**To:** design team
**Subject:** kick-off, wheeled substation inspection robot

Our customer rents inspection robots to grid operators. Each unit patrols a live high-voltage yard for a season, then goes by van to the next site. Handling is rough and nobody on site is a specialist. We need 100 a year.

The robot follows the magnetic track buried in the yard's road, halts at buried radio tags, and reads gauges and hot joints with a zoom camera and a thermal imager.

**Size and mass**
- With the head level: at most 900 mm long, 550 mm wide and 1,050 mm high
- Under 80 kg

**Driving**
- Patrol at 1 m/s or more
- Climb a wet 10-degree ramp
- Stop within 250 mm from full speed on the level
- Clear 40 mm stones under the body
- Survive kerb shocks of three times its weight

**Looking**
- All round, and at least 50 degrees up and down
- Lenses at least 750 mm above the road with the head level
- Half a turn in 8 s
- The aim must hold when power is cut

**Energy**
- 25.6 V supply
- Six hours on a charge at an average draw of 190 W
- It must recharge unattended at the existing docks. Their three-pole tongue stands on the robot's left, 228 mm above the road, with poles 13 mm apart. The robot may park 3 mm off.

**Safety**
- Slow down near obstacles
- Stop when anything touches its front, over its full width
- One button stops all motion

**Environment and upkeep**
- IP55, with sun, rain and frost, close to switchgear
- One technician with hand tools must be able to exchange the battery, wheels and camera turret on site

Processes and suppliers are open.

---

**What the patrol asks**

1. **Load cases.** I size at the 80 kg limit.
   - A 10-degree ramp asks 80 × 9.81 × sin 10° × 0.115 / 2 = 7.8 N m of each of two 230 mm drive wheels.
   - Six hours at 190 W take 1,140 Wh.
   - A kerb shock puts about 800 N on a drive wheel, or up to 3 × 80 × 9.81 = 2,354 N if one strikes alone.

**Grip in front, weight behind**

2. **Two driven front wheels and two casters.** The wheels steer by their speed difference. Four driven wheels would grip better, but they scrub their tyres sideways at every turn and add two gearmotors of 2.9 kg. On a rented machine, tyre wear decides it. The casters' forks end 42 mm above the road. Forks that hood their wheels would hang down to 17 mm and strike a stone beside them.

3. **The battery lies on the floor of the tail.** The mass centre is then 145 mm behind the axle and 327 mm high, so the tail lifts at 9.81 × 145 / 327 = 4.35 m/s². The brakes give 2 × 15 / 0.115 / 70 = 3.7 m/s². With the 13 kg battery just behind the axle, the mass centre would move about 60 mm forward and the tail would lift at 2.5 m/s². The price is grip: a 10-degree climb needs a tyre friction of 0.32.

4. **Wheel drive.** A 200 W servomotor gives 0.64 N m × 30 × 0.8 = 15 N m at 100 rpm, or 1.2 m/s. Its hollow-shaft gearhead only turns the axle. The wheel's load goes into two 6204 bearings in an aluminium housing. In a shared kerb shock the outer one takes 800 × 73 / 37 = 1.6 kN, and an equal side load at the tread would add 800 × 115 / 37 = 2.5 kN, against a static rating of about 6.6 kN. The foam-filled tyre cannot go flat.

**Keeping the camera's load off the shell**

5. **The turret stands on the frame.** The load path is pedestal, 137 mm riser, top plate, bent tower, deck, four 25 mm posts and a 10 mm base plate. A turret bolted to the plastic roof would save the tower. But a rock of 0.5 mm across the riser's 123 mm bolt circle moves the aim 120 mm at 30 m. The shell's 142 mm opening leaves 2.5 mm all round the riser, and the collar above it 0.75 mm.

6. **A formed shell.** It is 4 mm ASA. Sheet metal would need many seams for these curves, and an injection tool this large is too much for 100 a year. The flanks have only 1 degree of draft; 3 degrees would take another 12 mm a side at the roof. The shell's M5 screws sit in 6.6 mm holes, so that it can grow in the sun. Foam tape 7 mm thick in a 5 mm gap takes up forming errors.

**An aim that holds without power**

7. **Worm drives on both axes.** A belt drive has less friction, but the head would fall when the stop button cuts its motor. A single-start module 1 worm of 16 mm pitch diameter has a lead angle of 3.6 degrees and locks itself. Both axes use the same 60:1 set and the same design of case.

| Axis | Needed | Given |
|---|---|---|
| Pan | 16 × 9.81 × 0.1 × sin 10° = 2.7 N m on a ramp, taking the turret as 16 kg at 100 mm from the axis, plus seals | 0.30 × 60 × 0.4 = 7 N m |
| Tilt | 7.5 N m from the head, plus 0.7 for seals and speeding up | 0.29 × 4 × 0.87 × 60 × 0.25 = 15 N m with stale grease |

8. **Bearings and cable path.** Each axis runs in two 32005 tapered bearings, set by a slotted nut. A slip ring lets the pan turn endlessly; a cable loop would have to unwind. The tilt cable runs through the hollow shaft and up a channel in one arm.

**Track, touch and dock**

9. **Track sensor at 59 mm.** The bought sensor reads the track from up to 80 mm. The lowest screw heads under its case still clear the road by 55 mm.

10. **Bumper.** It is 509 mm wide, so that its flat front covers the wheels' 490 mm. At 398 mm, little more than the shell's width, it would leave each wheel standing 46 mm outside it. Behind it, a 480 mm channel bar pivots on two sprung guides, with one pin in a slot. Its upper flange is cut off beyond 163 mm each side, to clear the shell's corners when it swings. The guides give 8 mm of travel. Four ultrasonic sensors slow the robot to 0.1 m/s near an obstacle. At that speed 1.5 mm opens a switch, 0.5 passes before the drive reacts and 1.4 goes in braking: 3.4 mm in all. In front of a wheel's outer edge the bar swings about the far pin, and the switch opens after 1.5 × 375 / 230 = 2.4 mm: 4.3 in all, of 11.5 there.

11. **Charging plug.** A push rod moves an acetal carrier out by 100 mm, to 25 mm beyond the wheels and 15 mm beyond the bumper. The mouth's lead-in takes 3 mm of error each way. A rubber bush and two rubber dampers let the carrier follow the dock. The alternative, bare contacts on the flank, would stay in the rain; here a flap shuts behind the plug.

**Power and cables**

12. **Supply.** A 25.6 V, 50 Ah lithium iron phosphate battery holds 1,280 Wh. Frozen, it refuses charge, so it has a built-in 100 W heater that the dock feeds first. From -20 to 5 °C its 13 kg take 13 × 1,000 × 25 / 100 = 3,250 s, or 54 minutes before losses. Electronics, lamps and the head's heater draw about 70 W together, which leaves 120 W for driving.

13. **Stop circuit.** The button triggers both drivers' quick-stop inputs, and a contactor cuts their supply a second later. A second contact cuts pan, tilt, wiper and plug at once. When the battery refuses charge, a 3.3 ohm resistor briefly takes 29.4² / 3.3 = 262 W of braking power, and 150 W for long.

14. **Looms.** Most long ones are tied to adhesive mounts. The wheel encoders' cables, the head's network cable above the slip ring and the video coax are screened against the switchgear.

**How the pieces are made**

- **Shell, tail cover, bumper, wheel wells:** vacuum-formed ASA, with draft and trimmed edges.
- **Collar, fan duct, flap and small fittings:** PA12 printed from powder, which needs no tools.
- **Deck, tower, trays, hatch:** laser-cut 5052 sheet, bent where needed.
- **Base plate:** laser-cut 6061, threaded in a jig.
- **Worm cases, head plates, arms, wheel hubs, rims:** 6061, milled or turned.
- **Pan housing:** sand-cast A356 with 5 mm walls. Both tilt seats are bored in line.
- **Shafts:** stainless 303 for pan and tilt, C45 for the axles, with ground seats.
- **Bought:** gearmotors, casters, tyres, worm sets, bearings, battery, electronics and optics.

**Order of assembly**

1. Bolt posts, wheel drives, casters, bumper guides and track sensor to the base plate.
2. Add power parts, battery tray, deck, electronics, tower and charging unit, and lay the looms.
3. Fit out the shell, lower it over the frame, then add bumper and wheels.
4. Build the turret on the bench, set it on four studs and tighten the nuts from the side.
5. Fit filter and hatch, lower the battery in, strap it and close the tail cover.

In service, eight screws free the battery: four in the tail cover and four in the straps. Four screws release a wheel. Four nuts release the turret, once a cable tie is cut and its leads are unplugged behind the hatch.

**Check against the brief**

- **Size:** met, 815 × 509 × 950 mm. A tilting head rises to about 1,005 mm. The scanner and the larger battery have 85 mm of length left between them.
- **Mass:** to be weighed with the changes below. The estimate is 70 kg without them, so they must add less than 10 kg. The larger battery alone takes about 5: if age and frost each cost a fifth, it weighs 13 × 1,140 / (1,280 × 0.8 × 0.8) = 18 kg.
- **Speed:** met, 1.2 m/s.
- **Wet ramp:** torque met, 6.9 of 15 N m at 70 kg. Grip is to be tested; about 12 degrees is the likely wet limit, and a little less with the larger battery.
- **Stopping:** met by calculation, 195 mm on the level at 70 kg and 195 × 80 / 70 = 223 mm at 80 kg, plus 6 mm before the drives react, if the tyres find a friction of 0.4; to be tested at the final mass. Down a 10-degree ramp it takes about 360 mm, and 460 mm at 80 kg.
- **Stones:** met with new caster wheels, 42 mm under the caster forks and 55 mm elsewhere under the body. The wheels must be changed before wear and squash take 2 mm.
- **Kerb shocks:** axle bearings pass if both wheels share the shock. One wheel alone, with an equal side load, gives 2,354 × (73 + 115) / 37 = 12 kN: missed. It needs larger bearings, set wider apart; the rest of the load path is to be tested.
- **View:** met, all round and 60 degrees each way, with lenses at 853 mm and half a turn in about 6 s.
- **Held aim:** met at rest, to be tested under vibration. Backlash of 0.06 mm at 30 mm radius lets the head rock 0.11 degrees, or 60 mm at 30 m. If that loses the target, sprung split worm wheels must take up the play.
- **Six hours:** met with a new battery in mild weather, missed once age or frost has taken 11% of its capacity. It needs a larger battery, sized for the end of its life in frost; the extra weight in the tail costs grip on the ramp. The 190 W average is to be tested.
- **Docking:** to be tested, in frost too. There the heater needs about an hour before charging starts, and 18 × 1,000 × 25 / 100 = 4,500 s, or 75 minutes, with the larger battery.
- **Track, tags and readings:** not shown. The track may lie at most 80 - 59 = 21 mm deep, and the tag reader hangs 80 mm above the road; the buyer must give both depths. Reading gauges and hot joints is to be tried at the yard's distances.
- **Slowing near obstacles:** to be tested.
- **Touch stop:** missed above the bumper, where an overhanging bar can touch the shell without opening a switch. A pressure-sensitive skin must cover the shell's front there. It is missed below the bumper too: what stands less than 94 mm high passes beneath it and can touch the track sensor's case or a wheel. A pressure-sensitive edge must hang there, down to 55 mm; the foot of a 10-degree ramp rises to (267 - 10) × tan 10° = 45 mm under it. What lies lower can still meet a wheel unnoticed, which calls for a lower edge close ahead of each tyre. The bumper's 8 mm also cannot stop the robot from full speed if the sensors miss something. An outdoor safety laser scanner must therefore stop the robot before it touches a person, even down a 10-degree ramp. A bar above its flat beam is left to the ultrasonic sensors and the skin.
- **Stop button:** provided for in the wiring, to be tested.
- **IP55, heat inside in full sun and behaviour near switchgear:** to be tested.
- **Van, rough handling and a season's wear:** not shown. The frame needs lashing points, then a shaking and endurance test.
- **Exchange on site:** met with hand tools for battery and wheels, though the larger battery is a lift of about 18 kg and a wheel needs a jack or block under the base plate. For the turret it is to be tested, as its network plug lies about 300 mm behind the hatch.

**Open points**

- The model that follows doesn't yet have the skin, the edges under the bumper and ahead of the tyres, the scanner, the larger battery, the stronger axle bearings or the lashing points.
- All of them hold up its release. Skin, edges and scanner protect people, the scanner needs room in the nose, and the larger battery needs a new tail, as it fits neither under the sloping cover nor between the servo drivers.

design.py (build123d, millimetres) builds the pieces and their assembly, and ends with product, the parts list, where each made piece names the folder of its shop programs. Its other words: bodies: what moves as one, the first standing still; joins: how the copies of a body hold; joints: a tree, each at 0 in the pose drawn; stops: copies that meet at the end of a range; loops: pins that close a linkage; couples: gears, screws, belts and cables; followers: pushed along until they touch; rolls: how it runs on the floor; springs: their two ends; order: each copy with the way it comes from, and how far; show: about six seconds of the product at work; along: threaded on before the wire is fixed; yearly: how many are made in a year; spec: the ratings, loads, sizes and flows of such a product; drives: what moves each axis; tools: tool points with their payload; harnesses: wires and cables with their ends, holds and runs, cut to length. Part 1 of 6:

FILE: design.py
"""Wheeled substation inspection robot. It faces -Y, its left is +X, and the drive axle lies at Y = 0."""
import functools
import math

from build123d import *


CUT, KEEP = Mode.SUBTRACT, Mode.INTERSECT
TOP, SIDE = Plane.XY, Plane.YZ  # sketches in (x, y) grow along Z, those in (y, z) along X
FRONT = Plane.XZ  # sketches in (x, z) grow along Y

# Metric threads
PITCH = {2.5: 0.45, 3: 0.5, 4: 0.7, 5: 0.8, 6: 1, 8: 1.25}
TAP_DRILL = {2.5: 2.05, 3: 2.5, 4: 3.3, 5: 4.2, 6: 5, 8: 6.8}
CLEAR = {2.5: 2.9, 3: 3.4, 4: 4.5, 5: 5.5, 6: 6.6, 8: 9}
CLINCH = {3: (4.2, 6.3, 1.5), 4: (5.4, 7.9, 2), 5: (6.4, 8.7, 2)}  # hole, body, height

# Fits and seals; each seal is drawn at its free size, into what squeezes it
SHAFT_PRESS, BORE_PRESS, SHAFT_SLIDE = 0.01, 0.02, 0.02  # bearing seats: m5, N7, and f6 where a ring or hub must slide
SEAT_D = 47 - BORE_PRESS  # for the cups of 32005 bearings
FOAM_T, FOAM_GAP, MAT_T = 3, 2, 3  # foam is squeezed by about a third
TAPE_T, TAPE_W, TAPE_GAP = 7, 10, 5  # round the formed shells, which hold 0.5%: the tape seals any gap from 3.5 to 6.5
SHELL_PAD_L, SHELL_PAD_T = 16, 6  # rubber behind the shell's screws, for a gap of 4.1 to 5.9
SHAFT_GROMMET_D, SHAFT_PLUG_D = 15.6, 15  # the tilt shaft's bore squeezes their walls by 14%
SPIGOT_GROOVE_D, SPIGOT_GROOVE_Z, SPIGOT_CHAMFER = 51.6, (-5, -3), 0.5  # squeezes a 51 x 1.5 O-ring by 20%
SEAL_LEAD_IN, SEAL_LEAD_ANGLE = 1.5, 30  # opens each bore to 55.7, for an O-ring that stands at 54.6
BEZEL_GROOVE_D, BEZEL_GROOVE_X, BEZEL_GROOVE_DEPTH = (61.6, 67), 2.3, 1.5  # squeezes a 62 x 2 O-ring by 25%

EDGE_BREAK = 0.3  # brushed onto cut sheet and plate that a hand meets and the tumbler cannot take

# Wheels and casters
TYRE_D, TYRE_W, TYRE_BORE, TREAD_BLOCKS, TRACK = 230, 64, 143, 36, 420
# The tyre is stretched onto a knurled seat and bonded there, and each flange squeezes its foot; the peak of 36 N m shears the bond with 0.02 MPa
TYRE_SQUEEZE, RIM_LEAD_IN = 2, 5
AXLE_Z = TYRE_D / 2
RIM_D, RIM_SEAT_D, RIM_WEB_X, RIM_WINDOWS, RIM_WINDOW_R = 158, 146, (220, 226), 6, 52
WHEEL_PCD, WHEEL_PILOT_D = 60, 42
RIM_BARREL_D, RIM_FLANGE_T, RIM_FLANGE_PCD, RIM_FLANGE_SCREWS = 126, 3, 135, 6  # the inboard flange comes off for the tyre
CASTER_AT, CASTER_D, CASTER_TRAIL, CASTER_BOLTS = (139, 412), 112, 35, (60, 80)

# Shell
WALL, DRAFT = 4, 1
SKIRT_Z, ROOF_Z, SHELL_HALF = 135, 490, 187
NOSE_Y, KNEE_Z, KNEE_R, LEAN = -247, 227, 70, 32
BACK_Y, SHOULDER_Z, SHOULDER_R, TAIL_Y, TAIL_SLOPE = 240, 275, 25, 543, 12
HUMP_HALF, HUMP_Y, HUMP_RISE, SEAM_RISE, COVER_WALL = 131, 519, 90, 60, 3  # rises: above the tail's top
HUMP_R, COVER_RIDGE, COVER_END_Z = 8, (190, 484), 314
JOGGLE, JOGGLE_H = TAPE_GAP + COVER_WALL, 5  # the hump steps in at the seam, so that the tail cover stands flush
SERVICE_OPENING, COAMING_W, COAMING_H = (228, (-3, 246)), 5, 8
ARCH_X, ARCH_R, ARCH_OPENING_R = 240, 135, 124
TURRET_NOSE, TURRET_TAIL, TURRET_SIDE_R, TURRET_Z, TURRET_DRAFT = (-42, 36), (124, 92), 400, 524, 7  # (y, radius) of its round ends
RING_H, COLLAR_H, TONGUE_Z, COLLAR_SCREWS = 8, 25, 499, [(-26, -15), (26, -15), (-42, 172), (42, 172)]
COLLAR_BOSS_D, RING_GASKET_INSET, RISER_SEAL_T, RISER_SEAL_GAP, WEEP_X, WEEP_SIZE = 11, (6, 14), 2, 1.6, 20, (8, 1.5)
BEACON_AT, BEACON_Z = (134, -62), 498
MICROPHONE_Y, MICROPHONE_Z, MICROPHONE_BLEND = -114, 463, 4
MICROPHONE_FOOT_D, MICROPHONE_FOOT_DROP = 36, 0.8  # the blend ends in a land of about 1, as a feather edge won't print
SPEAKER_AT, SPEAKER_GRILLE_D, FAN_AT, FAN_GRILLE_D, GRILLE_PITCH, GRILLE_SLOT = (95, 350), 114, (-68, 310), 76, 8, 3.5
SPEAKER_HOLES, SPEAKER_HOLDER_W, FITTING_T = 68, 132, 8
FAN_HOLES, FAN_BORE, DUCT_T, DUCT_WALL, DUCT_TOP = 61.5, 66, 10.5, 3, 36
FILTER_D, FILTER_T, FILTER_FLOOR, FILTER_SLOT, FILTER_HANDLE = 80, 6, 4, 6.5, (24, 56)  # the slot squeezes the mat by 0.5
SKIRT_SCREWS, DECK_SCREWS, SPEAKER_SCREWS = [(-166, 151), (361, 151)], [(-15, 279), (205, 279)], [(64, 429), (126, 429)]
TAIL_SCREWS = [(272, 345), (363, 326)]  # the front pair
TAIL_VENT_AT = (310, 358)
FLAP = [(-192, 262, 4), (-118, 262, 4), (-118, 218, 4), (-146, 172, 4), (-192, 172, 4)]
FLAP_HINGE_Z, FLAP_KNUCKLE_Y, FLAP_MAGNET_AT = 257.5, (-175, -135), (-184, 180)  # the magnets
FLAP_SEAL_Z, FLAP_REBATE = (246, 252), 2.2  # the seal crosses below the hinge
HATCH_HALF, HATCH_BOTTOM_Z, HATCH_UP, HATCH_T, HATCH_GAP, HATCH_R = 156, 176, 254, 3, 1.5, 12  # up: along the slope from the knee
HATCH_SCREW_X, HATCH_SCREW_UP, HATCH_SCREW_DOWN = 137, 225, -25
HATCH_PROUD = HATCH_T + FOAM_GAP - WALL
SONAR_X, SONAR_UP, PULL_UP, PULL_SIZE = 119, (50, 205), 208, (84, 46)
WHIP_AT, WHIP_Z, ROD_AERIAL_AT, ROD_AERIAL_Z, ROD_CABLE_Z = (158, 404), 246, (-201, -167), 271, 226
WHIP_STUD_D = 12  # M12 x 1: its nut, 10.9 in the core, passes over the lead's SMA plug, 9.2 across corners
SMA_D, SMA_PITCH, SMA_FLATS, SMA_THREAD_Z, SMA_NUT_H = 6.35, 0.706, 8, (-3, 8), 2  # SMA bulkhead jack, 1/4-36 UNS
STOP_AT, KEY_SWITCH_AT = (0, 140), (65, 140)  # on top of the tail cover, down from its ridge

# Bumper and track sensor
BUMPER_HALF, BUMPER_Y, BUMPER_Z, BUMPER_DRAFT, BUMPER_SCREW_X, BUMPER_TRAVEL = 255, (-267, -200), (94, 165), 3, 153, 8  # its flat front covers the wheels
BUMPER_BAR_HALF, BUMPER_FLANGE_HALF, BUMPER_BAR_SECTION = 240, 163, (25, 20, 3)  # a channel, whose upper flange ends short of the shell's corners
GUIDE_X, GUIDE_Z, GUIDE_D, GUIDE_HEAD_Y, GUIDE_PIN_Y, GUIDE_PIN_HOLE = 130, 131, 9.95, (-260, -247), -253, 5.3
BUMPER_SWITCH_X, BUMPER_SWITCH_Y, SWITCH_STROKE, PLUNGER_L, SWITCH_BOOT_L = 100, (-248, -184), 12, 26, 6  # the guides stop the bar 4 short of the switches' own end
MEMBER_HALF, MEMBER_Y, MEMBER_H, MEMBER_SCREW_X = 162, (-222, -192), 30, (40, 115)
CASE_HALF, CASE_Y, CASE_Z, CASE_SCREWS = 166, (-218, -138), 57, [(146, -174), (146, -147)]
TRACK_SENSOR_Y, TRACK_SENSOR_HOLES, READER_AT, READER_HOLES, READER_DROP = -185, 200, (0, 60), 84, 40

# Frame
PLATE_Z, PLATE_HALF, PLATE_Y = (146, 156), 177.7, (-239.3, 535)  # plate and deck stand a tape's gap inside the shell
WAIST_HALF, WELL_R, WELL_T, WELL_SCREWS = 169, 130, 2, [(-80, 151), (80, 151)]
MOTOR_SLOT_AT, MOTOR_SLOT_SIZE, LOOM_HOLE_AT = (109, 282), (74, 48), (-150, -100)
POST_SIZE, POST_X, POST_Y, DECK_HALF, DECK_Y, DECK_Z = 25, 139, (-62, 205), 175.5, (-110, 219), (293, 296)
TOWER_HALF, TOWER_FOOT_HALF, TOWER_Z, TOWER_T, TOP_PLATE_T, TOP_PLATE_SCREWS = 119, 150, 462, 3, 8, (180, 120)
RISER_D, RISER_PCD = 137, 123
BATTERY_SIZE, BATTERY_Y, BATTERY_PLAY = (176, 232, 160), 376, 0.5  # it lies on the floor of the tail, where its weight keeps the casters down in braking
TRAY_T, TRAY_WALL_H, STRAP_PITCH, STRAP_W, STRAP_SCREW_X, STRAP_PAD_T, STRAP_PAD_GAP = 2, 130, 110, 30, 102, 3, 2.5
BATTERY_BAR_SIZE, BATTERY_BAR_SCREW_X, DRAINS = (160, 20, 15), 65, [(115, -110), (-115, 515)]
BOX_SIZE, BOX_Y, BOX_MOUNTS, BOX_MOUNT_H = (224, 320), 55, (190, 296), 15
BOX_FLOOR_Z = DECK_Z[1] + BOX_MOUNT_H + TRAY_T

# Wheel drive, along X from the middle
AXLE_HOUSING_X, AXLE_BEARING_X, AXLE_HOUSING_SCREWS = (122, 184), (130, 167), [(138, -34), (138, 34), (160, -34), (160, 34)]
GEARHEAD_PCD, GEARHEAD_SPIGOT_D, GEARHEAD_T, GEARMOTOR_END_Y, AXLE_CAP_PCD = 70, 50, 64, 212, 58
AXLE_CAP_T, AXLE_SEAL, AXLE_END_FLOAT = 10, (35, 47, 7), 0.3  # the outer rings slide in their H7 bore, and the cap never clamps them
AXLE_KEY_X, GEARHEAD_KEY_X, GEARMOTOR_GLAND_X = 200, 98, (78, 102)
BEARING_SIZES = {"6204": (20, 47, 14), "6900": (10, 22, 6), "32005": (25, 47, 15)}

# Charging plug
# It swings on a rubber bush and two soft dampers. With its nose 3 aft and 3 down, and the shell 0.8 off, it takes 4.1 of the 5 that the flap's frame leaves.
PLUG_Y, PLUG_Z, PLUG_TRAVEL, CARRIER_BEVEL = -158, 223, 100, 4
LUG_T, LUG_BUSH_D, LUG_BUSH_L = 10, 16, 12
CARRIER_X, CARRIER_L, CARRIER_W, CARRIER_H, CARRIER_SPLIT, CARRIER_TAIL, CONTACT_TAB = 30, 140, 52, 32, 4, 55, 6
CONTACT_T, MOUTH_Z, MOUTH_LEAD_IN = 2, (0, 10), 3
CARRIER_SCREWS, CONTACT_PITCH, CONTACT_SCREW_X, PUSH_ROD_DROP, PUSH_ROD_PINS = [(45, -22), (45, 22), (105, -22), (105, 22)], 13, (55, 100), 6, (-160, 42)
PLUG_GUIDE_X, PLUG_GUIDE_SCREW_Y, DAMPER_H, ARRIVAL_SWITCH_AT = 150, 35, 30, (8, -8)
HOME_TARGET_AT, HOME_SWITCH_X = (-21, -10), 26.8  # the switch ends 1 short of the head of a screw in the carrier
HOME_SWITCH_AT = (HOME_SWITCH_X, PLUG_Y + HOME_TARGET_AT[0], PLUG_Z + HOME_TARGET_AT[1])
CARRIER_NOSE, LEAD_SLOT_Y, HOME_SWITCH_OUT, HOME_BRACKET_SCREWS = 24, (-13, 13), 14, [(x, HOME_SWITCH_AT[1] - 2) for x in (-24, -10)]

# Electrical units: where each stands, and the spacing of its screws
DRIVER_AT, DRIVER_HOLES = (128, 405), (40, 128)
CONVERTER_AT, CONVERTER_HOLES = (42, -13), 66
CONTACTOR_AT, CONTACTOR_HOLES = (32, 188), 58
FUSE_AT, FUSE_HOLES = (-38, 190), 70
RESISTOR_AT, RESISTOR_HOLES, RESISTOR_SIZE = (-125, 125), (37, 58), (48, 98, 24)
COMPUTER_AT, COMPUTER_HOLES = (-36, 138), (110, 70)
RECEIVER_AT, RECEIVER_HOLES = (-144, -93), 30
NETWORK_AT, NETWORK_HOLES = (72, 152), 50
RADIO_AT, RADIO_HOLES = (115, 385), 84
BOARD_T, BOARD_INSET, SPACER_H, TIE_MOUNT_W, TIE_MOUNT_H = 1.6, 5, 10, 19, 4
BOARD_SIZE = {"Power board": (140, 116), "Motion board": (150, 90), "Pan-tilt board": (86, 68), "Head board": (130, 70)}
POWER_BOARD_AT, MOTION_BOARD_AT, PAN_BOARD_AT, HEAD_BOARD_AT = (0, 80), (0, -50), (-25, 695), (0, 119)

# Sockets of bought units: plug, mouth, way out and row of pins, in the unit's own frame
EAST, WEST, AFT, FORE, UP, DOWN = (1, 0, 0), (-1, 0, 0), (0, 1, 0), (0, -1, 0), (0, 0, 1), (0, 0, -1)
PLUG_SIZE = {"JST VH 2": (7.9, 8.5, 7), "JST VH 4": (15.8, 8.5, 7), "JST XH 3": (9.8, 5.7, 5), "JST XH 4": (12.3, 5.7, 5), "JST XH 6": (17.3, 5.7, 5),
             "JST PH 2": (5.8, 4.5, 4.5), "JST GH 2": (3.8, 4.2, 3), "JST GH 5": (7.5, 4.2, 3), "XT60": (13.6, 6.2, 8),
             "Powerpole 4": (31.6, 7.9, 2), "Micro-Fit 2x4": (12.9, 6.9, 6), "RJ45": (11.6, 6.5, 13), "SMA": (6, 6, 4)}
SOCKETS = {
    "Battery": {"out": ("XT60", (-50, -92, BATTERY_SIZE[2]), UP, EAST), "data": ("JST XH 3", (-20, -92, BATTERY_SIZE[2]), UP, EAST)},
    "Servo driver": {"motor": ("Powerpole 4", (-14, -58, 18), FORE, EAST), "feedback": ("Micro-Fit 2x4", (14, -58, 18), FORE, EAST),
                     "supply": ("XT60", (0, -20, 34), UP, AFT), "control": ("JST XH 6", (0, 10, 34), UP, AFT)},
    "Converter": {"io": ("JST VH 4", (0, 0, 22), UP, EAST)},
    "Contactor": {"coil": ("JST VH 2", (0, 22, 36), AFT, EAST)},
    "Computer": {"supply": ("JST VH 2", (-24, -55, 22), FORE, EAST), "io": ("JST XH 6", (4, -55, 22), FORE, EAST), "lan": ("RJ45", (36, -55, 22), FORE, EAST)},
    "Network switch": {"1": ("RJ45", (-18, -35, 14), FORE, EAST), "2": ("RJ45", (0, -35, 14), FORE, EAST), "3": ("RJ45", (18, -35, 14), FORE, EAST),
                       "supply": ("JST VH 2", (-20, 10, 26), UP, EAST)},
    "Wireless bridge": {"lan": ("RJ45", (50, 14, 14), EAST, AFT), "supply": ("JST VH 2", (30, -10, 26), UP, AFT), "a": ("SMA", (-50, -15, 14), WEST, AFT),
                        "b": ("SMA", (-50, 15, 14), WEST, AFT)},
    "Remote receiver": {"aerial": ("SMA", (-12, -15, 11), FORE, EAST), "io": ("JST XH 4", (14, 0, 20), UP, AFT)},
    "Zoom camera": {"supply": ("JST PH 2", (-16, 56, 44), AFT, EAST), "lan": ("JST GH 5", (0, 56, 38), AFT, EAST), "video": ("JST GH 2", (12, 56, 52), AFT, EAST)},
}

# Pedestal and pan housing; Y from the pan axis
PAN_Y, PAN_POSE, TILT_POSE, TILT_RANGE = 88, 4, -2, 60
PEDESTAL_D, PEDESTAL_Z, PEDESTAL_PCD, NECK_D = 158, (566, 581), 95, 57
NECK_PCD, NECK_SPIGOT_D, SLIP_RING_PCD, LEAD_TUBE_Z = 46, 34, 27, (568, 690)
HOUSING_HALF, HOUSING_Y, HOUSING_Z, HOUSING_WALL, SEAT_T = 80, (-62, 88), (603, 780), 5, 7
HOUSING_SEAM_Y, HOUSING_SEAM_LEAN, HOUSING_SCREWS = -46, 13, [(-66, 16), (66, 16), (-66, 165), (66, 165)]
PORT_PANEL_X, BLANK_PANEL_X, PANEL_Z, PORT_PITCH = (-62, 30), (36, 62), (642, 680), 46
TILT_Y, TILT_Z, PAN_BOARD_SEAT_Y = 20, 728, 81.5

# Worm set, alike for pan and tilt; Z along the wheel's axis from the case's foot
MODULE, WHEEL_TEETH, WORM_PITCH_D, BACKLASH = 1, 60, 16, 0.06
WORM_X, WORM_Z, WORM_LEAD = (MODULE * WHEEL_TEETH + WORM_PITCH_D) / 2, 24, math.pi * MODULE
WORM_THREAD_Y, WORM_BEARING_Y, WORM_COLLAR_Y, WORM_SET_SCREW_Y = (-10, 10), (-25, 21.5), (13, 20.5), 17
WORM_CASE_X, WORM_CASE_Y, WORM_CASE_H, WORM_CASE_SPIGOT_D, WHEEL_ROOM_D = (-45, 52), (-27, 29), 46, 54, 68
CASE_FOOT_SCREWS, CASE_TOP_SCREWS, NEMA17_HOLES, WORM_SHIM_T = (62, 22), (76, 34), 31, 0.3  # the shim is picked to take up the worm's end play
MOTOR_PLATE_T, MOTOR_PLATE_SCREWS, MOTOR_PLATE_SEAT_Y = 5, [(0, -17), (-7, 16)], 3.4  # about the worm's axis
PAN_STEPPER_L, TILT_STEPPER_L, STEPPER_SHAFT_L, STEPPER_THREAD_L = 38, 66, 24, 4.5  # the tilt motor with its gearhead
SHAFT_D, SHAFT_BORE, SEAL_SEAT_D, WHEEL_HUB_Z, WHEEL_HUB_D, WHEEL_FACE, WHEEL_RIM_D = 25, 14, 32, (14, 37.7), 36, 10, 62.6
PAN_BEARING_Z = 38  # the wheel's hub stops short of it, so that the slotted nut sets the preload
CONE_ABUTMENT_D, CAGE_ROOM = 30, 3  # 32005: what may stand at the cone's small face, where the cage juts out
PAN_CONE_Z, ENCODER_GAP = PAN_BEARING_Z + BEARING_SIZES["32005"][2], 0.5  # the encoder's case clears the upper cone's large face, on which its rotor stands
PAN_CAP_Z, ENCODER_H, ENCODER_HOLES, TUBE_BRACKET_SCREWS = PAN_CONE_Z + ENCODER_GAP, 10, 60, [(-40, -5), (-40, 5)]
LIMIT_SCREWS, LIMIT_CAM_SCREW_Z, CABLE_SLOT_Z = [(-24, 21.5), (24, 21.5)], 66, 90
CASE_FOOT_X = HOUSING_HALF - SEAT_T

# Arms and head, level; Y from the pan axis
ARM_X, ARM_COVER_T, ARM_PCD, ARM_PILOT_D, ARM_COVER_SCREW_UP = (88, 102), 6, 50, 40, 27
ARM_DRAIN_W, ARM_DRAIN_DEPTH, ARM_DRAIN_Y = 10, 2, (-ARM_PILOT_D / 2, -30)  # a groove behind the cover lets rain out of the arm's bore
BRIDGE_Z, BRIDGE_W, BRIDGE_SIDE_SCREWS, BRIDGE_TOP_SCREWS = (797, 805), 100, 72, (120, 70)
BRIDGE_SHIM_T = 0.5  # picked from 0.1 to 1 to fill what the set bearings leave between the arms
HEAD_CABLE_AT = (91, 38)
SHIELD_HALF, SHIELD_T, SHIELD_Z, SHIELD_CROWN_R, SHIELD_Y = 111, 1.5, (807, 935, 950), 560, (-142, 192)
HEAD_COVER_Z, HEAD_BASE_Z, HEAD_FLOOR_Z, HEAD_SCREWS = 927, (805, 819), 809, [(-84, 812), (168, 812)]
FACE_Y, BACK_PLATE_Y, REBATE = (-103, -91), (176, 186), 5
HEAD_HALF = SHIELD_HALF - 2 * SHIELD_T
WINDOW_Z, WINDOW_R, WIPER_HUB_R, LENS_AT, LAMP_AT, LAMP_D = 820, 97, 27, (50, 853), (82, 904), 38
VENTS, VENT_PITCH, VENT_W, WIPER_SCREWS = 14, 12.5, 7.5, [(-8, 837), (8, 837)]
WIPER_ARM_Z, WIPER_BLADE_X, WIPER_BLADE_H, WIPER_RAIL_T = (7, 13), (3 - WINDOW_R, -WIPER_HUB_R - 3), 7, 1  # off the glass
LEAF_T, LEAF_W, LEAF_SPAN, LEAF_SCREWS, LEAF_FREE = 0.3, 7, (-80, -25), [(-13, 0), (-20, 0)], 10
WIPER_GUARD_SIZE = (40, 11, 5.5)
CHIN_SCREWS, FACE_SCREWS, BACK_SCREWS = [(-60, -66), (-28, -66), (28, -66), (60, -66)], [(-85, -97), (85, -97)], [(-70, 812), (70, 812)]
CAMERA_PLATE_SCREWS, CAMERA_SCREWS, HEATER_AT, HEATER_HOLES = [(-102, -28), (102, -28), (-102, 62), (102, 62)], (36, 20), (-50, 45), 44
CAMERA_SCREW_Y = -20
POD_AT, POD_R, POD_Y, POD_BEZEL_T, POD_WINDOW_D, POD_BORE, POD_DEPTH = (147, 855), 37, (-62, 22), 6, 47, 52, 76
POD_RING_D, POD_RING_H = 64, 4
POD_BEZEL_SCREWS, POD_SCREWS, POD_CABLE_Y, POD_LUG_X = [(40, 0), (-30.5, 19), (-30.5, -19)], [(-30, -17), (-30, 17)], 2, 29


# ---------------------------------------------------------------- features that many pieces share
def sin(degrees):
    return math.sin(math.radians(degrees))


def cos(degrees):
    return math.cos(math.radians(degrees))


def tan(degrees):
    return math.tan(math.radians(degrees))


def circle_of(d, count, start=45, about=(0, 0)):
    return [(about[0] + d / 2 * cos(start + 360 * k / count), about[1] + d / 2 * sin(start + 360 * k / count)) for k in range(count)]


def corners(width, length, about=(0, 0)):
    return [(about[0] + u * width / 2, about[1] + v * length / 2) for u in (-1, 1) for v in (-1, 1)]


def mirrored(points):
    return [(side * u, v) for u, v in points for side in (-1, 1)]


def level(plane, height):
    """The plane, moved to that coordinate."""
    return plane.offset(-height if plane is FRONT else height)


def outline(points):
    """A polygon of (u, v) or (u, v, corner radius)."""
    with BuildSketch() as sketch:
        flat = [p[:2] for p in points]
        turn = sum(a[0] * b[1] - a[1] * b[0] for a, b in zip(flat, flat[1:] + flat[:1]))
        Polygon(*(flat if turn > 0 else flat[::-1]), align=None)
        for u, v, radius in (p for p in points if len(p) > 2 and p[2]):
            fillet(sketch.vertices().sort_by_distance((u, v, 0))[0], radius)
    return sketch.sketch


def symmetric(half):
    """An outline from its right half."""
    return outline([*half, *((-p[0], *p[1:]) for p in half[::-1] if p[0])])


def oblong(u, v, r=0):
    return outline([(u[0], v[0], r), (u[1], v[0], r), (u[1], v[1], r), (u[0], v[1], r)])


def discs(d, at=((0, 0),)):
    with BuildSketch() as sketch:
        with Locations(*at):
            Circle(d / 2)
    return sketch.sketch


def hexagon(across_flats):
    with BuildSketch() as sketch:
        RegularPolygon(across_flats / 2, 6, major_radius=False)
    return sketch.sketch


def slots(width, ends):
    """Round-ended slots, each from one centre to the other."""
    with BuildSketch() as sketch:
        for a, b in ends:
            with Locations(((a[0] + b[0]) / 2, (a[1] + b[1]) / 2)):
                SlotCenterToCenter(math.dist(a, b), width, rotation=math.degrees(math.atan2(b[1] - a[1], b[0] - a[0])))
    return sketch.sketch


def inset(shape, by):
    with BuildSketch() as sketch:
        add(shape)
        if by:
            offset(amount=-by, kind=Kind.INTERSECTION)
    return sketch.sketch


def folded(points, thickness):
    """The section of a bent sheet that lies to the left of a line of (u, v) or (u, v, inside radius); the usual radius is one thickness."""
    spots = [Vector(*p[:2]) for p in points]
    ways = [(b - a).normalized() for a, b in zip(spots, spots[1:])]
    near, far = [], []
    for p, spot, a, b in zip(points, spots, [ways[0], *ways], [*ways, ways[-1]]):
        other = spot + Vector(-(a + b).Y, (a + b).X) * (thickness / (1 + a.dot(b)))
        turn, radius = a.cross(b).Z, p[2] if len(p) > 2 else thickness
        near.append((spot.X, spot.Y, (radius + thickness * (turn > 0)) * (abs(turn) > 1e-6)))
        far.append((other.X, other.Y, (radius + thickness * (turn < 0)) * (abs(turn) > 1e-6)))
    return outline(near + far[::-1])


def span(size, middle=0):
    return (middle - size / 2, middle + size / 2)


def pad(sketch, between, plane=TOP, mode=Mode.ADD):
    """Extrudes a sketch between two coordinates."""
    start, end = (level(plane, height) for height in between)
    way = end.origin - start.origin
    return extrude(start * sketch, way.length, dir=way.normalized(), mode=mode)


def block(x, y, z, r=0, mode=Mode.ADD):
    return pad(oblong(x, y, r), z, mode=mode)


def boss(d, between, at=((0, 0),), plane=TOP):
    return pad(discs(d, at), between, plane)


def holes(d, between, at=((0, 0),), plane=TOP):
    return pad(discs(d, at), between, plane, CUT)


def tapped(m, between, at=((0, 0),), plane=TOP):
    """Blind threads from the first coordinate to the second, drilled three pitches deeper."""
    mouth, end = between
    holes(m, between, at, plane)
    holes(TAP_DRILL[m], (end, end + math.copysign(3 * PITCH[m], end - mouth)), at, plane)


def turned(profile, mode=Mode.ADD):
    """Revolves (diameter, z) or (diameter, z, corner) about Z: a positive corner is a radius, a negative one a chamfer."""
    with BuildSketch() as half:
        add(outline([(p[0] / 2, p[1], max(p[2], 0) if len(p) > 2 else 0) for p in profile]))
        for d, z, corner in (p for p in profile if len(p) > 2 and p[2] < 0):
            chamfer(half.vertices().sort_by_distance((d / 2, z, 0))[0], -corner)
    return revolve(Plane.XZ * half.sketch, Axis.Z, mode=mode)


def valleys(solid):
    """The sharp inside edges."""
    normals = {}
    for face in solid.faces():
        for edge in face.edges():
            normals.setdefault(edge, []).append(face.normal_at(edge @ 0.5))
    return [edge for edge, (a, *b) in normals.items() if b and a.get_angle(b[0]) > 20 and solid.is_inside(edge @ 0.5 + (a - b[0]).normalized() * 0.3)]


def break_edges(part, thickness):
    """Chamfers the outline of a flat or bent sheet on both faces."""
    rims = [e for f in part.faces() if 2 * f.area / f.outer_wire().length > thickness for e in f.outer_wire().edges()]
    chamfer([e for e in rims if rims.count(e) == 1], EDGE_BREAK)


def rim_of(part, axis, end):
    """The outer edges of the first (0) or last (-1) flat face along an axis."""
    return part.faces().filter_by(axis).sort_by(axis)[end].outer_wire().edges()


# ---------------------------------------------------------------- shell and its fittings
SLOPE = Plane((0, NOSE_Y, KNEE_Z), x_dir=(1, 0, 0), z_dir=(0, -cos(LEAN), sin(LEAN)))
CHIN = Plane((0, NOSE_Y, KNEE_Z), x_dir=(1, 0, 0), z_dir=(0, -cos(DRAFT), sin(DRAFT)))
TAIL_TOP = Plane((0, BACK_Y, SHOULDER_Z), x_dir=(1, 0, 0), z_dir=(0, sin(TAIL_SLOPE), cos(TAIL_SLOPE)))
BACK_WALL = Plane((0, BACK_Y, SHOULDER_Z), x_dir=(-1, 0, 0), z_dir=(0, cos(DRAFT), sin(DRAFT)))


def flank_x(z):
    return SHELL_HALF - (z - SKIRT_Z) * tan(DRAFT)


def seam_plane(above=0):
    return TAIL_TOP.offset(SEAM_RISE * cos(TAIL_SLOPE) + above)


def tail_z(y):
    return SHOULDER_Z - (y - BACK_Y) * tan(TAIL_SLOPE)


def stern_y(z):
    return HUMP_Y + (tail_z(HUMP_Y) + HUMP_RISE - z) * tan(DRAFT)


def drafted_body(profile, half, edge_r, depth):
    """A side view between two drafted flanks with rounded edges, `depth` under its outer face."""
    with BuildPart() as part:
        pad(inset(outline(profile), depth), span(2 * half + 20), SIDE)
        pad(symmetric([(half - depth + (SKIRT_Z - z) * tan(DRAFT), z) for z in (0, 600)]), (-400, 700), FRONT, KEEP)
        floor = part.part.bounding_box().min.Z
        flanks = [part.faces().sort_by(Axis.X)[k] for k in (0, -1)]
        fillet([e for f in flanks for e in f.edges() if e.center().Z > floor + 1], edge_r - depth)
    return part.part


def on_flank(side, y, z, depth=0, half=SHELL_HALF):
    """A place on a flank, Z outward and Y upward."""
    way = Vector(side * cos(DRAFT), 0, sin(DRAFT))
    return Plane(Vector(side * (flank_x(z) + half - SHELL_HALF), y, z) - way * depth, x_dir=(0, side, 0), z_dir=way).location


def hump_form(depth):
    low, top = 100, tail_z(HUMP_Y) + HUMP_RISE
    return drafted_body([(150, low), (150, tail_z(150) + HUMP_RISE, 16), (HUMP_Y, top, 16), (stern_y(low), low)], HUMP_HALF, HUMP_R, depth)


def plinth_form(depth):
    """The hump's foot, as wide as the tail cover; its shoulder slopes up under the cover's edge."""
    low, half, run = 100, HUMP_HALF + JOGGLE, JOGGLE + 1
    with BuildPart() as part:
        plan = oblong(span(2 * (half + (SKIRT_Z - low) * tan(DRAFT))), (150, stern_y(low) + JOGGLE), HUMP_R + JOGGLE + 3)
        extrude(TOP.offset(low) * inset(plan, depth), 280, taper=DRAFT)
        top = seam_plane(2 - depth * JOGGLE_H / run)
        split(bisect_by=top, keep=Keep.BOTTOM)
        lid = part.faces().sort_by(Axis(top.origin, top.z_dir))[-1]
        chamfer(lid.edges(), run, JOGGLE_H, reference=lid)
        fillet([e for e in part.edges() if all(-2 * JOGGLE_H < top.to_local_coords(e @ end).Z < -1 for end in (0, 1))], 6 - depth)
    return part.part


def egg(grow=0):
    """The turret's plan: a small arc in front, a large one behind, and long arcs between them."""
    (y0, r0), (y1, r1) = TURRET_NOSE, TURRET_TAIL
    along = ((TURRET_SIDE_R - r0) ** 2 - (TURRET_SIDE_R - r1) ** 2 + (y1 - y0) ** 2) / (2 * (y1 - y0))
    centre = Vector(-math.sqrt((TURRET_SIDE_R - r0) ** 2 - along ** 2), y0 + along)
    a, b = (centre + (Vector(0, y) - centre).normalized() * (TURRET_SIDE_R + grow) for y in (y0, y1))
    with BuildSketch() as sketch:
        with BuildLine():
            ThreePointArc((-a.X, a.Y), (0, y0 - r0 - grow), a)
            RadiusArc(a, b, -TURRET_SIDE_R - grow)
            ThreePointArc(b, (0, y1 + r1 + grow), (-b.X, b.Y))
            RadiusArc((-b.X, b.Y), (-a.X, a.Y), -TURRET_SIDE_R - grow)
        make_face()
    return sketch.sketch


def turret(grow, z0, z1):
    with BuildPart() as part:
        extrude(TOP.offset(z0) * egg(grow + (TURRET_Z - z0) * tan(TURRET_DRAFT)), z1 - z0, dir=(0, 0, 1), taper=TURRET_DRAFT)
    return part.part


def wheel_arch(depth, foot):
    """The left arch: a cone about the axle that flares into the flank."""
    with BuildPart() as cone:
        section = symmetric([(ARCH_R + 32, -16), (ARCH_R + 32, -1.4), (ARCH_R + 5, 1, 14), (ARCH_R, ARCH_X - SHELL_HALF, 8)])
        revolve(Plane.XZ * (inset(section, depth) & oblong((0, 200), span(200))), Axis.Z)
    with BuildPart() as part:
        add(Plane((flank_x(AXLE_Z), 0, AXLE_Z), x_dir=(sin(DRAFT), 0, -cos(DRAFT)), z_dir=(cos(DRAFT), 0, sin(DRAFT))) * cone.part)
        split(bisect_by=TOP.offset(foot))
    return part.part


@functools.cache
def shell_form(depth):
    """The shell as a solid, `depth` under its outer face; it runs on below the skirt."""
    foot, low = SKIRT_Z - 10, 100
    lean = lambda z0, z1: (z1 - z0) * tan(DRAFT)
    with BuildPart() as part:
        add(drafted_body([(NOSE_Y - lean(low, KNEE_Z), low), (NOSE_Y, KNEE_Z, KNEE_R), (NOSE_Y + (ROOF_Z - KNEE_Z) * tan(LEAN), ROOF_Z, 60),
                          (BACK_Y - lean(SHOULDER_Z, ROOF_Z), ROOF_Z, 32), (BACK_Y + lean(low, SHOULDER_Z), low)], SHELL_HALF, 20, depth))
        add(drafted_body([(150, low), (150, tail_z(150), 14), (TAIL_Y, tail_z(TAIL_Y), 14), (TAIL_Y + lean(low, tail_z(TAIL_Y)), low)], SHELL_HALF, 10, depth))
        fillet(valleys(part.part), SHOULDER_R + depth)
        add([hump_form(depth), plinth_form(depth)])
        split(bisect_by=TOP.offset(foot))
        fillet(valleys(part.part), 5 + depth)
        arch = wheel_arch(depth, foot)
        add([arch, arch.mirror(SIDE)])
        # turret, blended into the roof
        add(turret(-depth, ROOF_Z - 30, TURRET_Z - depth))
        top = rim_of(part, Axis.Z, -1)
        sides = [f for f in part.faces() if f.geom_type != GeomType.PLANE and any(e in top for e in f.edges())]
        fillet([e for f in sides for e in f.edges() if e.bounding_box().max.Z < ROOF_Z + 1], 18 + depth)
        fillet(rim_of(part, Axis.Z, -1), 6 - depth)
        # seat of the beacon
        with BuildPart(mode=Mode.PRIVATE) as seat:
            turned([(0, 440), (62 - 2 * depth, 440), (58 - 2 * depth, BEACON_Z - depth, 6 - depth), (0, BEACON_Z - depth)])
        add(Pos(*BEACON_AT) * seat.part)
        fillet(valleys(part.part), 3 + depth)
    return part.part


def grille(d, centre, width=GRILLE_SLOT):
    count = d // GRILLE_PITCH
    rows = [GRILLE_PITCH * (k - (count - 1) / 2) for k in range(count)]
    return slots(width, [[(centre[0] + way * round(math.sqrt(d * d / 4 - v * v) - 2), centre[1] + v) for way in (-1, 1)] for v in rows])


def hatch_opening():
    return oblong(span(2 * (HATCH_HALF + HATCH_GAP)), (HATCH_BOTTOM_Z - HATCH_GAP, KNEE_Z + (HATCH_UP + HATCH_GAP) * cos(LEAN)), HATCH_R)


def service_opening():
    return oblong(span(SERVICE_OPENING[0]), SERVICE_OPENING[1], 20)  # the battery lifts out through it


def guide_notch():
    return oblong(span(2 * BUMPER_FLANGE_HALF + 4), (SKIRT_Z - 20, PLATE_Z[0]), 4)


def make_shell():
    with BuildPart() as part:
        add(shell_form(0))
        split(bisect_by=TOP.offset(SKIRT_Z))
        add(shell_form(WALL), mode=CUT)
        pad(hatch_opening(), (NOSE_Y - 5, MICROPHONE_Y + 15), FRONT, CUT)
        pad(service_opening(), span(16, HUMP_RISE), TAIL_TOP, CUT)
        pad(guide_notch(), (NOSE_Y - 5, NOSE_Y + 8), FRONT, CUT)
        left, right = (HUMP_HALF + 40, SHELL_HALF + 2), (-HUMP_HALF - 40, -SHELL_HALF - 2)
        for side, flank in ((1, left), (-1, right)):
            holes(2 * ARCH_OPENING_R, (side * (ARCH_X - 12), side * (ARCH_X + 2)), [(0, AXLE_Z)], SIDE)
            holes(CLEAR[6], flank, SKIRT_SCREWS + DECK_SCREWS, SIDE)  # wide on their M5 screws: the shell grows in the sun
            holes(7.2, (side * (HUMP_HALF - 12), side * HUMP_HALF), TAIL_SCREWS, SIDE)
        pad(grille(SPEAKER_GRILLE_D, SPEAKER_AT), right, SIDE, CUT)
        holes(CLEAR[4], right, SPEAKER_SCREWS, SIDE)
        holes(14, right, [(ROD_AERIAL_AT[1], ROD_CABLE_Z)], SIDE)
        pad(grille(FAN_GRILLE_D, FAN_AT), left, SIDE, CUT)
        pad(outline(FLAP), left, SIDE, CUT)
        holes(RISER_D + 5, (TURRET_Z - 8, TURRET_Z), [(0, PAN_Y)])
        holes(CLEAR[4], (TURRET_Z - 8, TURRET_Z), COLLAR_SCREWS)
        holes(22.5, (BEACON_Z - 8, BEACON_Z), [BEACON_AT])
        holes(21.5, span(12), mirrored([(WHIP_AT[0], (WHIP_AT[1] - BACK_Y) / cos(TAIL_SLOPE) + 0.4)]), TAIL_TOP)
        holes(26, (MICROPHONE_Y, MICROPHONE_Y + 40), [(0, MICROPHONE_Z)], FRONT)
    return part.part


COVER_END_Y = stern_y(COVER_END_Z) + JOGGLE
COVER_TOP = Plane((0, *COVER_RIDGE), x_dir=(1, 0, 0), z_dir=(0, COVER_RIDGE[1] - COVER_END_Z, COVER_END_Y - COVER_RIDGE[0]))


@functools.cache
def tail_cover_form(depth):
    low = 220
    return drafted_body([(COVER_RIDGE[0], low), (*COVER_RIDGE, 18), (COVER_END_Y, COVER_END_Z, 22), (stern_y(low) + JOGGLE, low)], HUMP_HALF + JOGGLE, HUMP_R + JOGGLE, depth)


def tail_vents():
    y, z = TAIL_VENT_AT
    return slots(GRILLE_SLOT, [((y, z + GRILLE_PITCH * k), (y + 92 - 15 * k, z + GRILLE_PITCH * k)) for k in range(6)])


def make_outlet_mat():
    with BuildPart() as part:
        pad(outline([(-7, -6), (98, -6), (98, 2), (18, 44), (-7, 46)]), span(MAT_T))
    return part.part


def make_coaming():  # keeps what drips from the vents out of the service opening
    with BuildPart() as part:
        pad(inset(service_opening(), -COAMING_W), (0, COAMING_H))
        pad(service_opening(), (0, COAMING_H), mode=CUT)
    return part.part


def make_tail_cover():
    with BuildPart() as part:
        add(tail_cover_form(0))
        add(tail_cover_form(COVER_WALL), mode=CUT)
        split(bisect_by=seam_plane())
        split(bisect_by=BACK_WALL.offset(TAPE_GAP))
        pad(tail_vents(), span(400), SIDE, CUT)
        holes(CLEAR[6], span(400), TAIL_SCREWS, SIDE)  # wide on their M5 screws, which draw the flanks in onto the rivet nuts
        holes(22.5, span(10), [STOP_AT, KEY_SWITCH_AT], COVER_TOP)  # IEC 60947-5-1 panel holes
    return part.part


def make_cover_front_seal():  # stuck to the shell's back, under the tail cover's front edge
    with BuildPart() as part:
        add(tail_cover_form(0))
        add(tail_cover_form(TAPE_W), mode=CUT)
        pad(oblong(span(400), span(600)), (0, TAPE_T), BACK_WALL, KEEP)
        split(bisect_by=seam_plane())
        add(shell_form(0), mode=CUT)
    return part.part


def make_cover_seam_seal():  # stuck inside the tail cover's lower edge; the hump's round edge leads it on
    with BuildPart() as part:
        add(tail_cover_form(COVER_WALL))
        add(tail_cover_form(COVER_WALL + TAPE_T), mode=CUT)
        pad(oblong(span(400), span(800)), (1, 1 + TAPE_W), seam_plane(), KEEP)
        split(bisect_by=BACK_WALL.offset(TAPE_T))
    return part.part


def front_sheet(depth, thickness, half, bottom_z, up, radius):
    """A sheet that follows the shell's front, `depth` under its face."""
    top = SLOPE.from_local_coords((0, up, -depth))
    knee = SLOPE.from_local_coords((0, depth * tan((LEAN - DRAFT) / 2), -depth))
    bottom = CHIN.from_local_coords((0, bottom_z - KNEE_Z, -depth))
    with BuildPart() as part:
        pad(folded([(top.Y, top.Z), (knee.Y, knee.Z, KNEE_R - depth - thickness), (bottom.Y, bottom.Z)], thickness), span(2 * half), SIDE)
        ends = [e for e in part.edges() if abs(e.length - thickness) < 0.01]
        fillet([e for e in ends if not bottom.Z + 5 < e.center().Z < top.Z - 5], radius)
    return part.part


def hatch_screw_holes(d):
    holes(d, (2, -10), mirrored([(HATCH_SCREW_X, HATCH_SCREW_UP)]), SLOPE)
    holes(d, (2, -10), mirrored([(HATCH_SCREW_X, HATCH_SCREW_DOWN)]), CHIN)


def hatch_window():
    pad(symmetric([(126, -12), (126, 24, 4), (144, 32, 4), (144, 198, 8), (112, 240, 8)]), (5, -14), SLOPE, CUT)
    pad(oblong(span(252), (-43, 14), 5), (5, -14), CHIN, CUT)


def make_hatch(brushed=True):
    with BuildPart() as part:
        add(front_sheet(-HATCH_PROUD, HATCH_T, HATCH_HALF, HATCH_BOTTOM_Z, HATCH_UP, HATCH_R))
        hatch_screw_holes(CLEAR[6])  # wide on their M5 screws: the shell grows more than the hatch
        holes(18.5, (2, -10), mirrored([(SONAR_X, up) for up in SONAR_UP]), SLOPE)
        pad(oblong(span(PULL_SIZE[0] + 0.4), span(PULL_SIZE[1] + 0.4, PULL_UP), 4), (2, -10), SLOPE, CUT)
        if brushed:
            break_edges(part, HATCH_T)
    return part.part


def make_hatch_gasket():
    with BuildPart() as part:
        add(front_sheet(WALL - FOAM_T, FOAM_T, HATCH_HALF, HATCH_BOTTOM_Z, HATCH_UP, HATCH_R))
        hatch_window()
        hatch_screw_holes(10.4)
    return part.part


def make_hatch_frame():  # of the shell's own ASA, and bonded to it
    with BuildPart() as part:
        add(front_sheet(WALL, WALL, HATCH_HALF + 5, HATCH_BOTTOM_Z - 15, HATCH_UP + 10, 4))
        hatch_window()
        hatch_screw_holes(7.2)  # M5 rivet nuts, whose heads the hatch is screwed down on
    return part.part


def make_hatch_pull():
    width, height = PULL_SIZE
    with BuildPart() as part:
        block(span(width + 6), span(height + 6), (0, 1.2), 6)
        block(span(width), span(height), (-20, 0), 4)
        block(span(width - 4), span(height - 4), (-18, -1.5), 2, CUT)
        block(span(width - 4), (2 - height / 2, 0), (-5, 2), 2, CUT)
    return part.part


def make_red_ring():
    with BuildPart() as tongue:
        add(turret(2.9, TONGUE_Z - 5, TURRET_Z + 1))
        add(turret(0.9, TONGUE_Z - 6, TURRET_Z + 2), mode=CUT)
        add(Pos(0, -0.8, 0.5) * shell_form(0), mode=CUT)
        pad(symmetric([(0, TONGUE_Z - 13, 8), (17, TURRET_Z - 2, 14), (34, TURRET_Z + 0.5), (34, TURRET_Z + 3)]), (-100, TURRET_NOSE[0]), FRONT, KEEP)
    with BuildPart() as part:
        pad(egg(3), (TURRET_Z, TURRET_Z + RING_H))
        pad(egg(0) - discs(COLLAR_BOSS_D, COLLAR_SCREWS), (TURRET_Z, TURRET_Z + FOAM_GAP), mode=CUT)  # four feet set the gasket's squeeze
        add(tongue.part)
        holes(RISER_D + 5, (TURRET_Z, TURRET_Z + RING_H), [(0, PAN_Y)])
        holes(CLEAR[4], (TURRET_Z, TURRET_Z + RING_H), COLLAR_SCREWS)
    return part.part


def make_ring_gasket():  # between shell and red ring, outside the riser's opening and the screws
    outer, inner = (egg(-by) for by in RING_GASKET_INSET)
    with BuildPart() as part:
        pad(outer - inner, (0, FOAM_T))
    return part.part


def make_collar():
    with BuildPart() as room:
        pad(egg(-1), (0, COLLAR_H - 3))
        fillet(rim_of(room, Axis.Z, -1), 17)
        holes(COLLAR_BOSS_D, (RISER_SEAL_GAP, COLLAR_H), COLLAR_SCREWS)
    with BuildPart() as part:
        pad(egg(2), (0, COLLAR_H))
        fillet(rim_of(part, Axis.Z, -1), 20)
        add(room.part, mode=CUT)
        holes(RISER_D + 1.5, (0, COLLAR_H), [(0, PAN_Y)])
        holes(3.3, (0, 14), COLLAR_SCREWS)
        for x in (-WEEP_X, WEEP_X):  # rain that runs down the riser leaves at the back
            block(span(WEEP_SIZE[0], x), span(20, sum(TURRET_TAIL)), (0, WEEP_SIZE[1]), mode=CUT)
    return part.part


def make_riser_seal():  # hugs the riser and covers the red ring; the collar's bosses squeeze it round the screws
    with BuildPart() as part:
        pad(egg(-4), (0, RISER_SEAL_T))
        holes(RISER_D - 1.6, (0, RISER_SEAL_T), [(0, PAN_Y)])
        holes(4, (0, RISER_SEAL_T), COLLAR_SCREWS)
    return part.part


def make_microphone_holder():
    at, length = [(0, MICROPHONE_Z)], (MICROPHONE_Y, MICROPHONE_Y + 34)
    with BuildPart() as part:
        boss(34, length, at, FRONT)
        fillet(rim_of(part, Axis.Y, 0), 1)
        with BuildPart():
            add(shell_form(0))
            block(span(80), span(90, MICROPHONE_Y), (MICROPHONE_Z - 40, ROOF_Z - 4), mode=KEEP)
        fillet([e for e in valleys(part.part) if e.center().Y < length[1]], MICROPHONE_BLEND)
        add(Pos(0, -0.15, 0.1) * shell_form(0), mode=CUT)
        pad(discs(MICROPHONE_FOOT_D, [(0, MICROPHONE_Z - MICROPHONE_FOOT_DROP)]), length, FRONT, KEEP)
        boss(25.6, length, at, FRONT)
        holes(20.2, length, at, FRONT)
    return part.part


def make_aerial_mount():
    x, y = ROD_AERIAL_AT
    side_view = outline([(y + 14, ROD_AERIAL_Z, 4), (y - 14, ROD_AERIAL_Z, 4), (y - 42, 224, 4), (y - 36, 211, 4), (y + 14, 211, 4)])
    with BuildPart() as part:
        pad(side_view, (x - 14, -170), SIDE)
        fillet(rim_of(part, Axis.X, 0), 3)
        pad(inset(side_view, 3), (x - 11, -170), SIDE, CUT)
        split(bisect_by=Plane(on_flank(-1, y, ROD_AERIAL_Z, -0.05)))
        holes(SMA_D + 0.35, (ROD_AERIAL_Z - 4, ROD_AERIAL_Z), [ROD_AERIAL_AT])
    return part.part


def make_whip_seat():
    drop = tail_z(WHIP_AT[1]) - WHIP_Z
    with BuildPart() as part:
        boss(32, (-12, 0))
        split(bisect_by=Plane((0, 0, drop), z_dir=TAIL_TOP.z_dir))
        boss(19.6, (-14, 0))
        holes(WHIP_STUD_D + 0.4, (-14, 0))
    return part.part


def flap_hinge():
    return (flank_x(FLAP_HINGE_Z) - 3.5, FLAP_HINGE_Z)


def flank_layer(sketch, depth, thickness):
    """A plate in or behind the left flank."""
    with BuildPart() as part:
        pad(sketch, (150, 200), SIDE)
        split(bisect_by=Plane(on_flank(1, 0, SKIRT_Z, depth)), keep=Keep.BOTTOM)
        split(bisect_by=Plane(on_flank(1, 0, SKIRT_Z, depth + thickness)))
    return part.part

def make_flap():
    with BuildPart() as part:
        add(flank_layer(inset(outline(FLAP), 1), 0, WALL))
        front, back = FLAP[0][0] + 3, FLAP[1][0] - 3
        # the top corners are cut away, to swing clear of the opening's round ones
        pad(outline([(front - 3, 270), (front - 3, FLAP_HINGE_Z - 6), (front, FLAP_HINGE_Z), (back, FLAP_HINGE_Z), (back + 3, FLAP_HINGE_Z - 6), (back + 3, 270)]), (150, 200), SIDE, CUT)
        boss(7, (front, back), [flap_hinge()], FRONT)
        for y, way in zip(FLAP_KNUCKLE_Y, (-1, 1)):
            block((150, 200), (y, y + way * 6.6), (FLAP_HINGE_Z - 4.5, 270), mode=CUT)
        holes(3.3, (-200, -100), [flap_hinge()], FRONT)
        holes(6.2, (-1, 3), plane=Plane(on_flank(1, *FLAP_MAGNET_AT, WALL)))
    return part.part


def flap_window():
    return inset(outline(FLAP), 3) & oblong(span(600), (0, FLAP_SEAL_Z[0]))


def flap_seal_outline():
    return (inset(outline(FLAP), -3) & oblong(span(600), (0, FLAP_SEAL_Z[1]))) - flap_window()


def make_flap_seal():  # the softest grade, 5 kPa: it pushes with 5 N, and the magnets hold against 20
    with BuildPart() as part:
        pad(flap_seal_outline(), (0, FOAM_T))
    return part.part


def make_flap_frame():
    (x, z), passage = flap_hinge(), flap_window() - discs(14, [FLAP_MAGNET_AT])
    with BuildPart() as part:
        add(flank_layer(inset(outline(FLAP), -7), WALL, 6))
        pad(passage, (150, 200), SIDE, CUT)
        pad(flap_seal_outline() + passage, (-FLAP_REBATE, 1), Plane(on_flank(1, 0, 0, WALL)), CUT)
        holes(6.2, (-3.3, 1), plane=Plane(on_flank(1, *FLAP_MAGNET_AT, WALL)))
        holes(8, (FLAP[0][0], FLAP[1][0]), [(x, z)], FRONT)
        add(flank_layer(oblong((FLAP[0][0] - 4, FLAP[1][0] + 4), (z - 3, z + 10), 2), WALL + 3, 3))
        holes(8, (FLAP[0][0], FLAP[1][0]), [(x, z)], FRONT)
        for y, way in zip(FLAP_KNUCKLE_Y, (-1, 1)):
            pad(slots(7, [((x - 3, z), (x, z))]), (y + way * 0.3, y + way * 6.3), FRONT)
        holes(3.1, (-210, -100), [(x, z)], FRONT)
    return part.part


def speaker_ears():
    return [(SPEAKER_AT[0] - y, z - SPEAKER_AT[1]) for y, z in SPEAKER_SCREWS]


def make_speaker_holder():
    with BuildPart() as part:
        block(span(SPEAKER_HOLDER_W), (-SPEAKER_HOLDER_W / 2, 88), (-FITTING_T, 0), 20)
        holes(76, (-FITTING_T, 0))
        holes(2.3, (-FITTING_T, 0), corners(SPEAKER_HOLES, SPEAKER_HOLES))
        holes(5, (-FITTING_T, 0), speaker_ears())
    return part.part


def make_fan_duct():
    """Carries the fan, behind a slot that is open at the top for the filter holder. Water drains through the grille's lowest slot, which lies under the bore."""
    half = FILTER_D / 2 + DUCT_WALL
    with BuildPart() as part:
        pad(symmetric([(half, -half, 14), (half, DUCT_TOP, 2)]), (-DUCT_T, 0))
        pad(slots(FILTER_D + 0.6, [((0, 0.3), (0, FILTER_D))]), (-FILTER_SLOT, 0), mode=CUT)
        pad(outline([(DUCT_TOP - 3, -FILTER_SLOT), (DUCT_TOP, -FILTER_SLOT), (DUCT_TOP, -FILTER_SLOT - 1)]), span(FILTER_D + 0.6), SIDE, CUT)  # lead-in
        holes(FAN_BORE, (-DUCT_T, 0))
        holes(4, (-DUCT_T, 0), corners(FAN_HOLES, FAN_HOLES))  # M3 inserts
    return part.part


def make_filter_holder():
    """With the hatch off, it is drawn up out of the duct by hand, and the mat drops out of it."""
    width, reach = FILTER_HANDLE
    with BuildPart() as part:
        boss(FILTER_D, (0, FILTER_T))
        block(span(width), (0, reach), (0, FILTER_T), 1)
        block(span(width), (reach - 4, reach), (-6, 0), 1)  # finger ledge
        holes(FAN_GRILLE_D, (FILTER_FLOOR, FILTER_T))
        holes(FAN_BORE, (0, FILTER_FLOOR))
        pad(slots(4, [((0, 0), p) for p in circle_of(FAN_BORE, 4)]), (0, FILTER_FLOOR))  # the mat leans on these bars
    return part.part


def make_inlet_mat():
    with BuildPart() as part:
        boss(FAN_GRILLE_D + 0.5, (0, MAT_T))
    return part.part


def make_finger_guard():
    with BuildPart() as part:
        block(span(70), span(70), (0, 1), 5)
        pad(grille(64, (0, 0), 6), (0, 1), mode=CUT)
        holes(CLEAR[3], (0, 1), corners(FAN_HOLES, FAN_HOLES))
    return part.part


# ---------------------------------------------------------------- bumper and track sensor
BUMPER_BAR_Y, BUSH_FACE_Y = BUMPER_Y[0] + COVER_WALL, MEMBER_Y[0] - 1


def bumper_form(depth):
    rim = BUMPER_Y[1] + 10
    with BuildPart() as part:
        extrude(level(FRONT, rim) * inset(oblong(span(2 * BUMPER_HALF), BUMPER_Z, 9), depth), rim - BUMPER_Y[0] - depth, taper=BUMPER_DRAFT)
        fillet(rim_of(part, Axis.Y, 0), 6 - depth)
    return part.part


def bumper_bays():
    """What the shell's nose takes from the top wall, and the sensor case from the bottom one."""
    return [oblong(span(2 * SHELL_HALF + 3), (NOSE_Y - BUMPER_TRAVEL - 3.5, -170), 20), oblong(span(2 * CASE_HALF + 6), (CASE_Y[0] - BUMPER_TRAVEL - 3, -170), 7)]


def make_bumper():
    with BuildPart() as part:
        add(bumper_form(0))
        add(bumper_form(COVER_WALL), mode=CUT)
        split(bisect_by=level(FRONT, BUMPER_Y[1]))
        for bay, z in zip(bumper_bays(), BUMPER_Z[::-1]):
            pad(bay, (GUIDE_Z, z), mode=CUT)
        holes(CLEAR[5], span(10, BUMPER_Y[0]), mirrored([(BUMPER_SCREW_X, GUIDE_Z)]), FRONT)
    return part.part


def guide_slot():
    return slots(GUIDE_PIN_HOLE, [[(x, GUIDE_PIN_Y) for x in span(2, GUIDE_X)]])


def make_bumper_bar():
    """It pivots on the guides' pins, one of them in a slot, so that a push on a corner cannot wedge them."""
    height, depth, wall = BUMPER_BAR_SECTION
    front, back = BUMPER_BAR_Y, BUMPER_BAR_Y + depth
    with BuildPart() as part:
        block(span(2 * BUMPER_BAR_HALF), (front, back), span(height))
        block(span(2 * BUMPER_BAR_HALF), (front + wall, back), span(height - 2 * wall), mode=CUT)
        for side in (-1, 1):
            block((side * BUMPER_FLANGE_HALF, side * (BUMPER_BAR_HALF + 1)), (front + wall, back + 1), (0, height), mode=CUT)
        holes(GUIDE_PIN_HOLE, span(height), [(-GUIDE_X, GUIDE_PIN_Y)])
        pad(guide_slot(), span(height), mode=CUT)
        holes(CLINCH[5][0], (front, front + wall), mirrored([(BUMPER_SCREW_X, 0)]), FRONT)
    return part.part


def make_bumper_guide():
    (front, neck), shoulder, groove = GUIDE_HEAD_Y, BUSH_FACE_Y - BUMPER_TRAVEL, MEMBER_Y[1]
    with BuildPart() as part:
        turned([(0, front), (18.6, front, -0.8), (18.6, neck, -0.3), (12.5, neck), (12.5, shoulder), (GUIDE_D, shoulder), (GUIDE_D, groove), (8, groove),  # groove for DIN 6799 - 8
                (8, groove + 1.05), (GUIDE_D, groove + 1.05), (GUIDE_D, groove + 4, -0.6), (0, groove + 4)])
        holes(5, span(20), [(0, GUIDE_PIN_Y)], FRONT)
    return part.part


def make_bumper_spring():
    with BuildPart() as part:
        boss(16, (0, BUSH_FACE_Y - GUIDE_HEAD_Y[1]))
        holes(13.6, (0, 40))
    return part.part


def make_cross_member():
    depth, z = span(MEMBER_Y[1] - MEMBER_Y[0]), GUIDE_Z - PLATE_Z[0]
    with BuildPart() as part:
        block(span(2 * MEMBER_HALF), depth, (-MEMBER_H, 0))
        holes(12, depth, mirrored([(GUIDE_X, z)]), FRONT)
        holes(12, depth, mirrored([(BUMPER_SWITCH_X, z)]), FRONT)  # M12 x 1
        tapped(6, (0, -14), mirrored([(x, 0) for x in MEMBER_SCREW_X]))
    return part.part
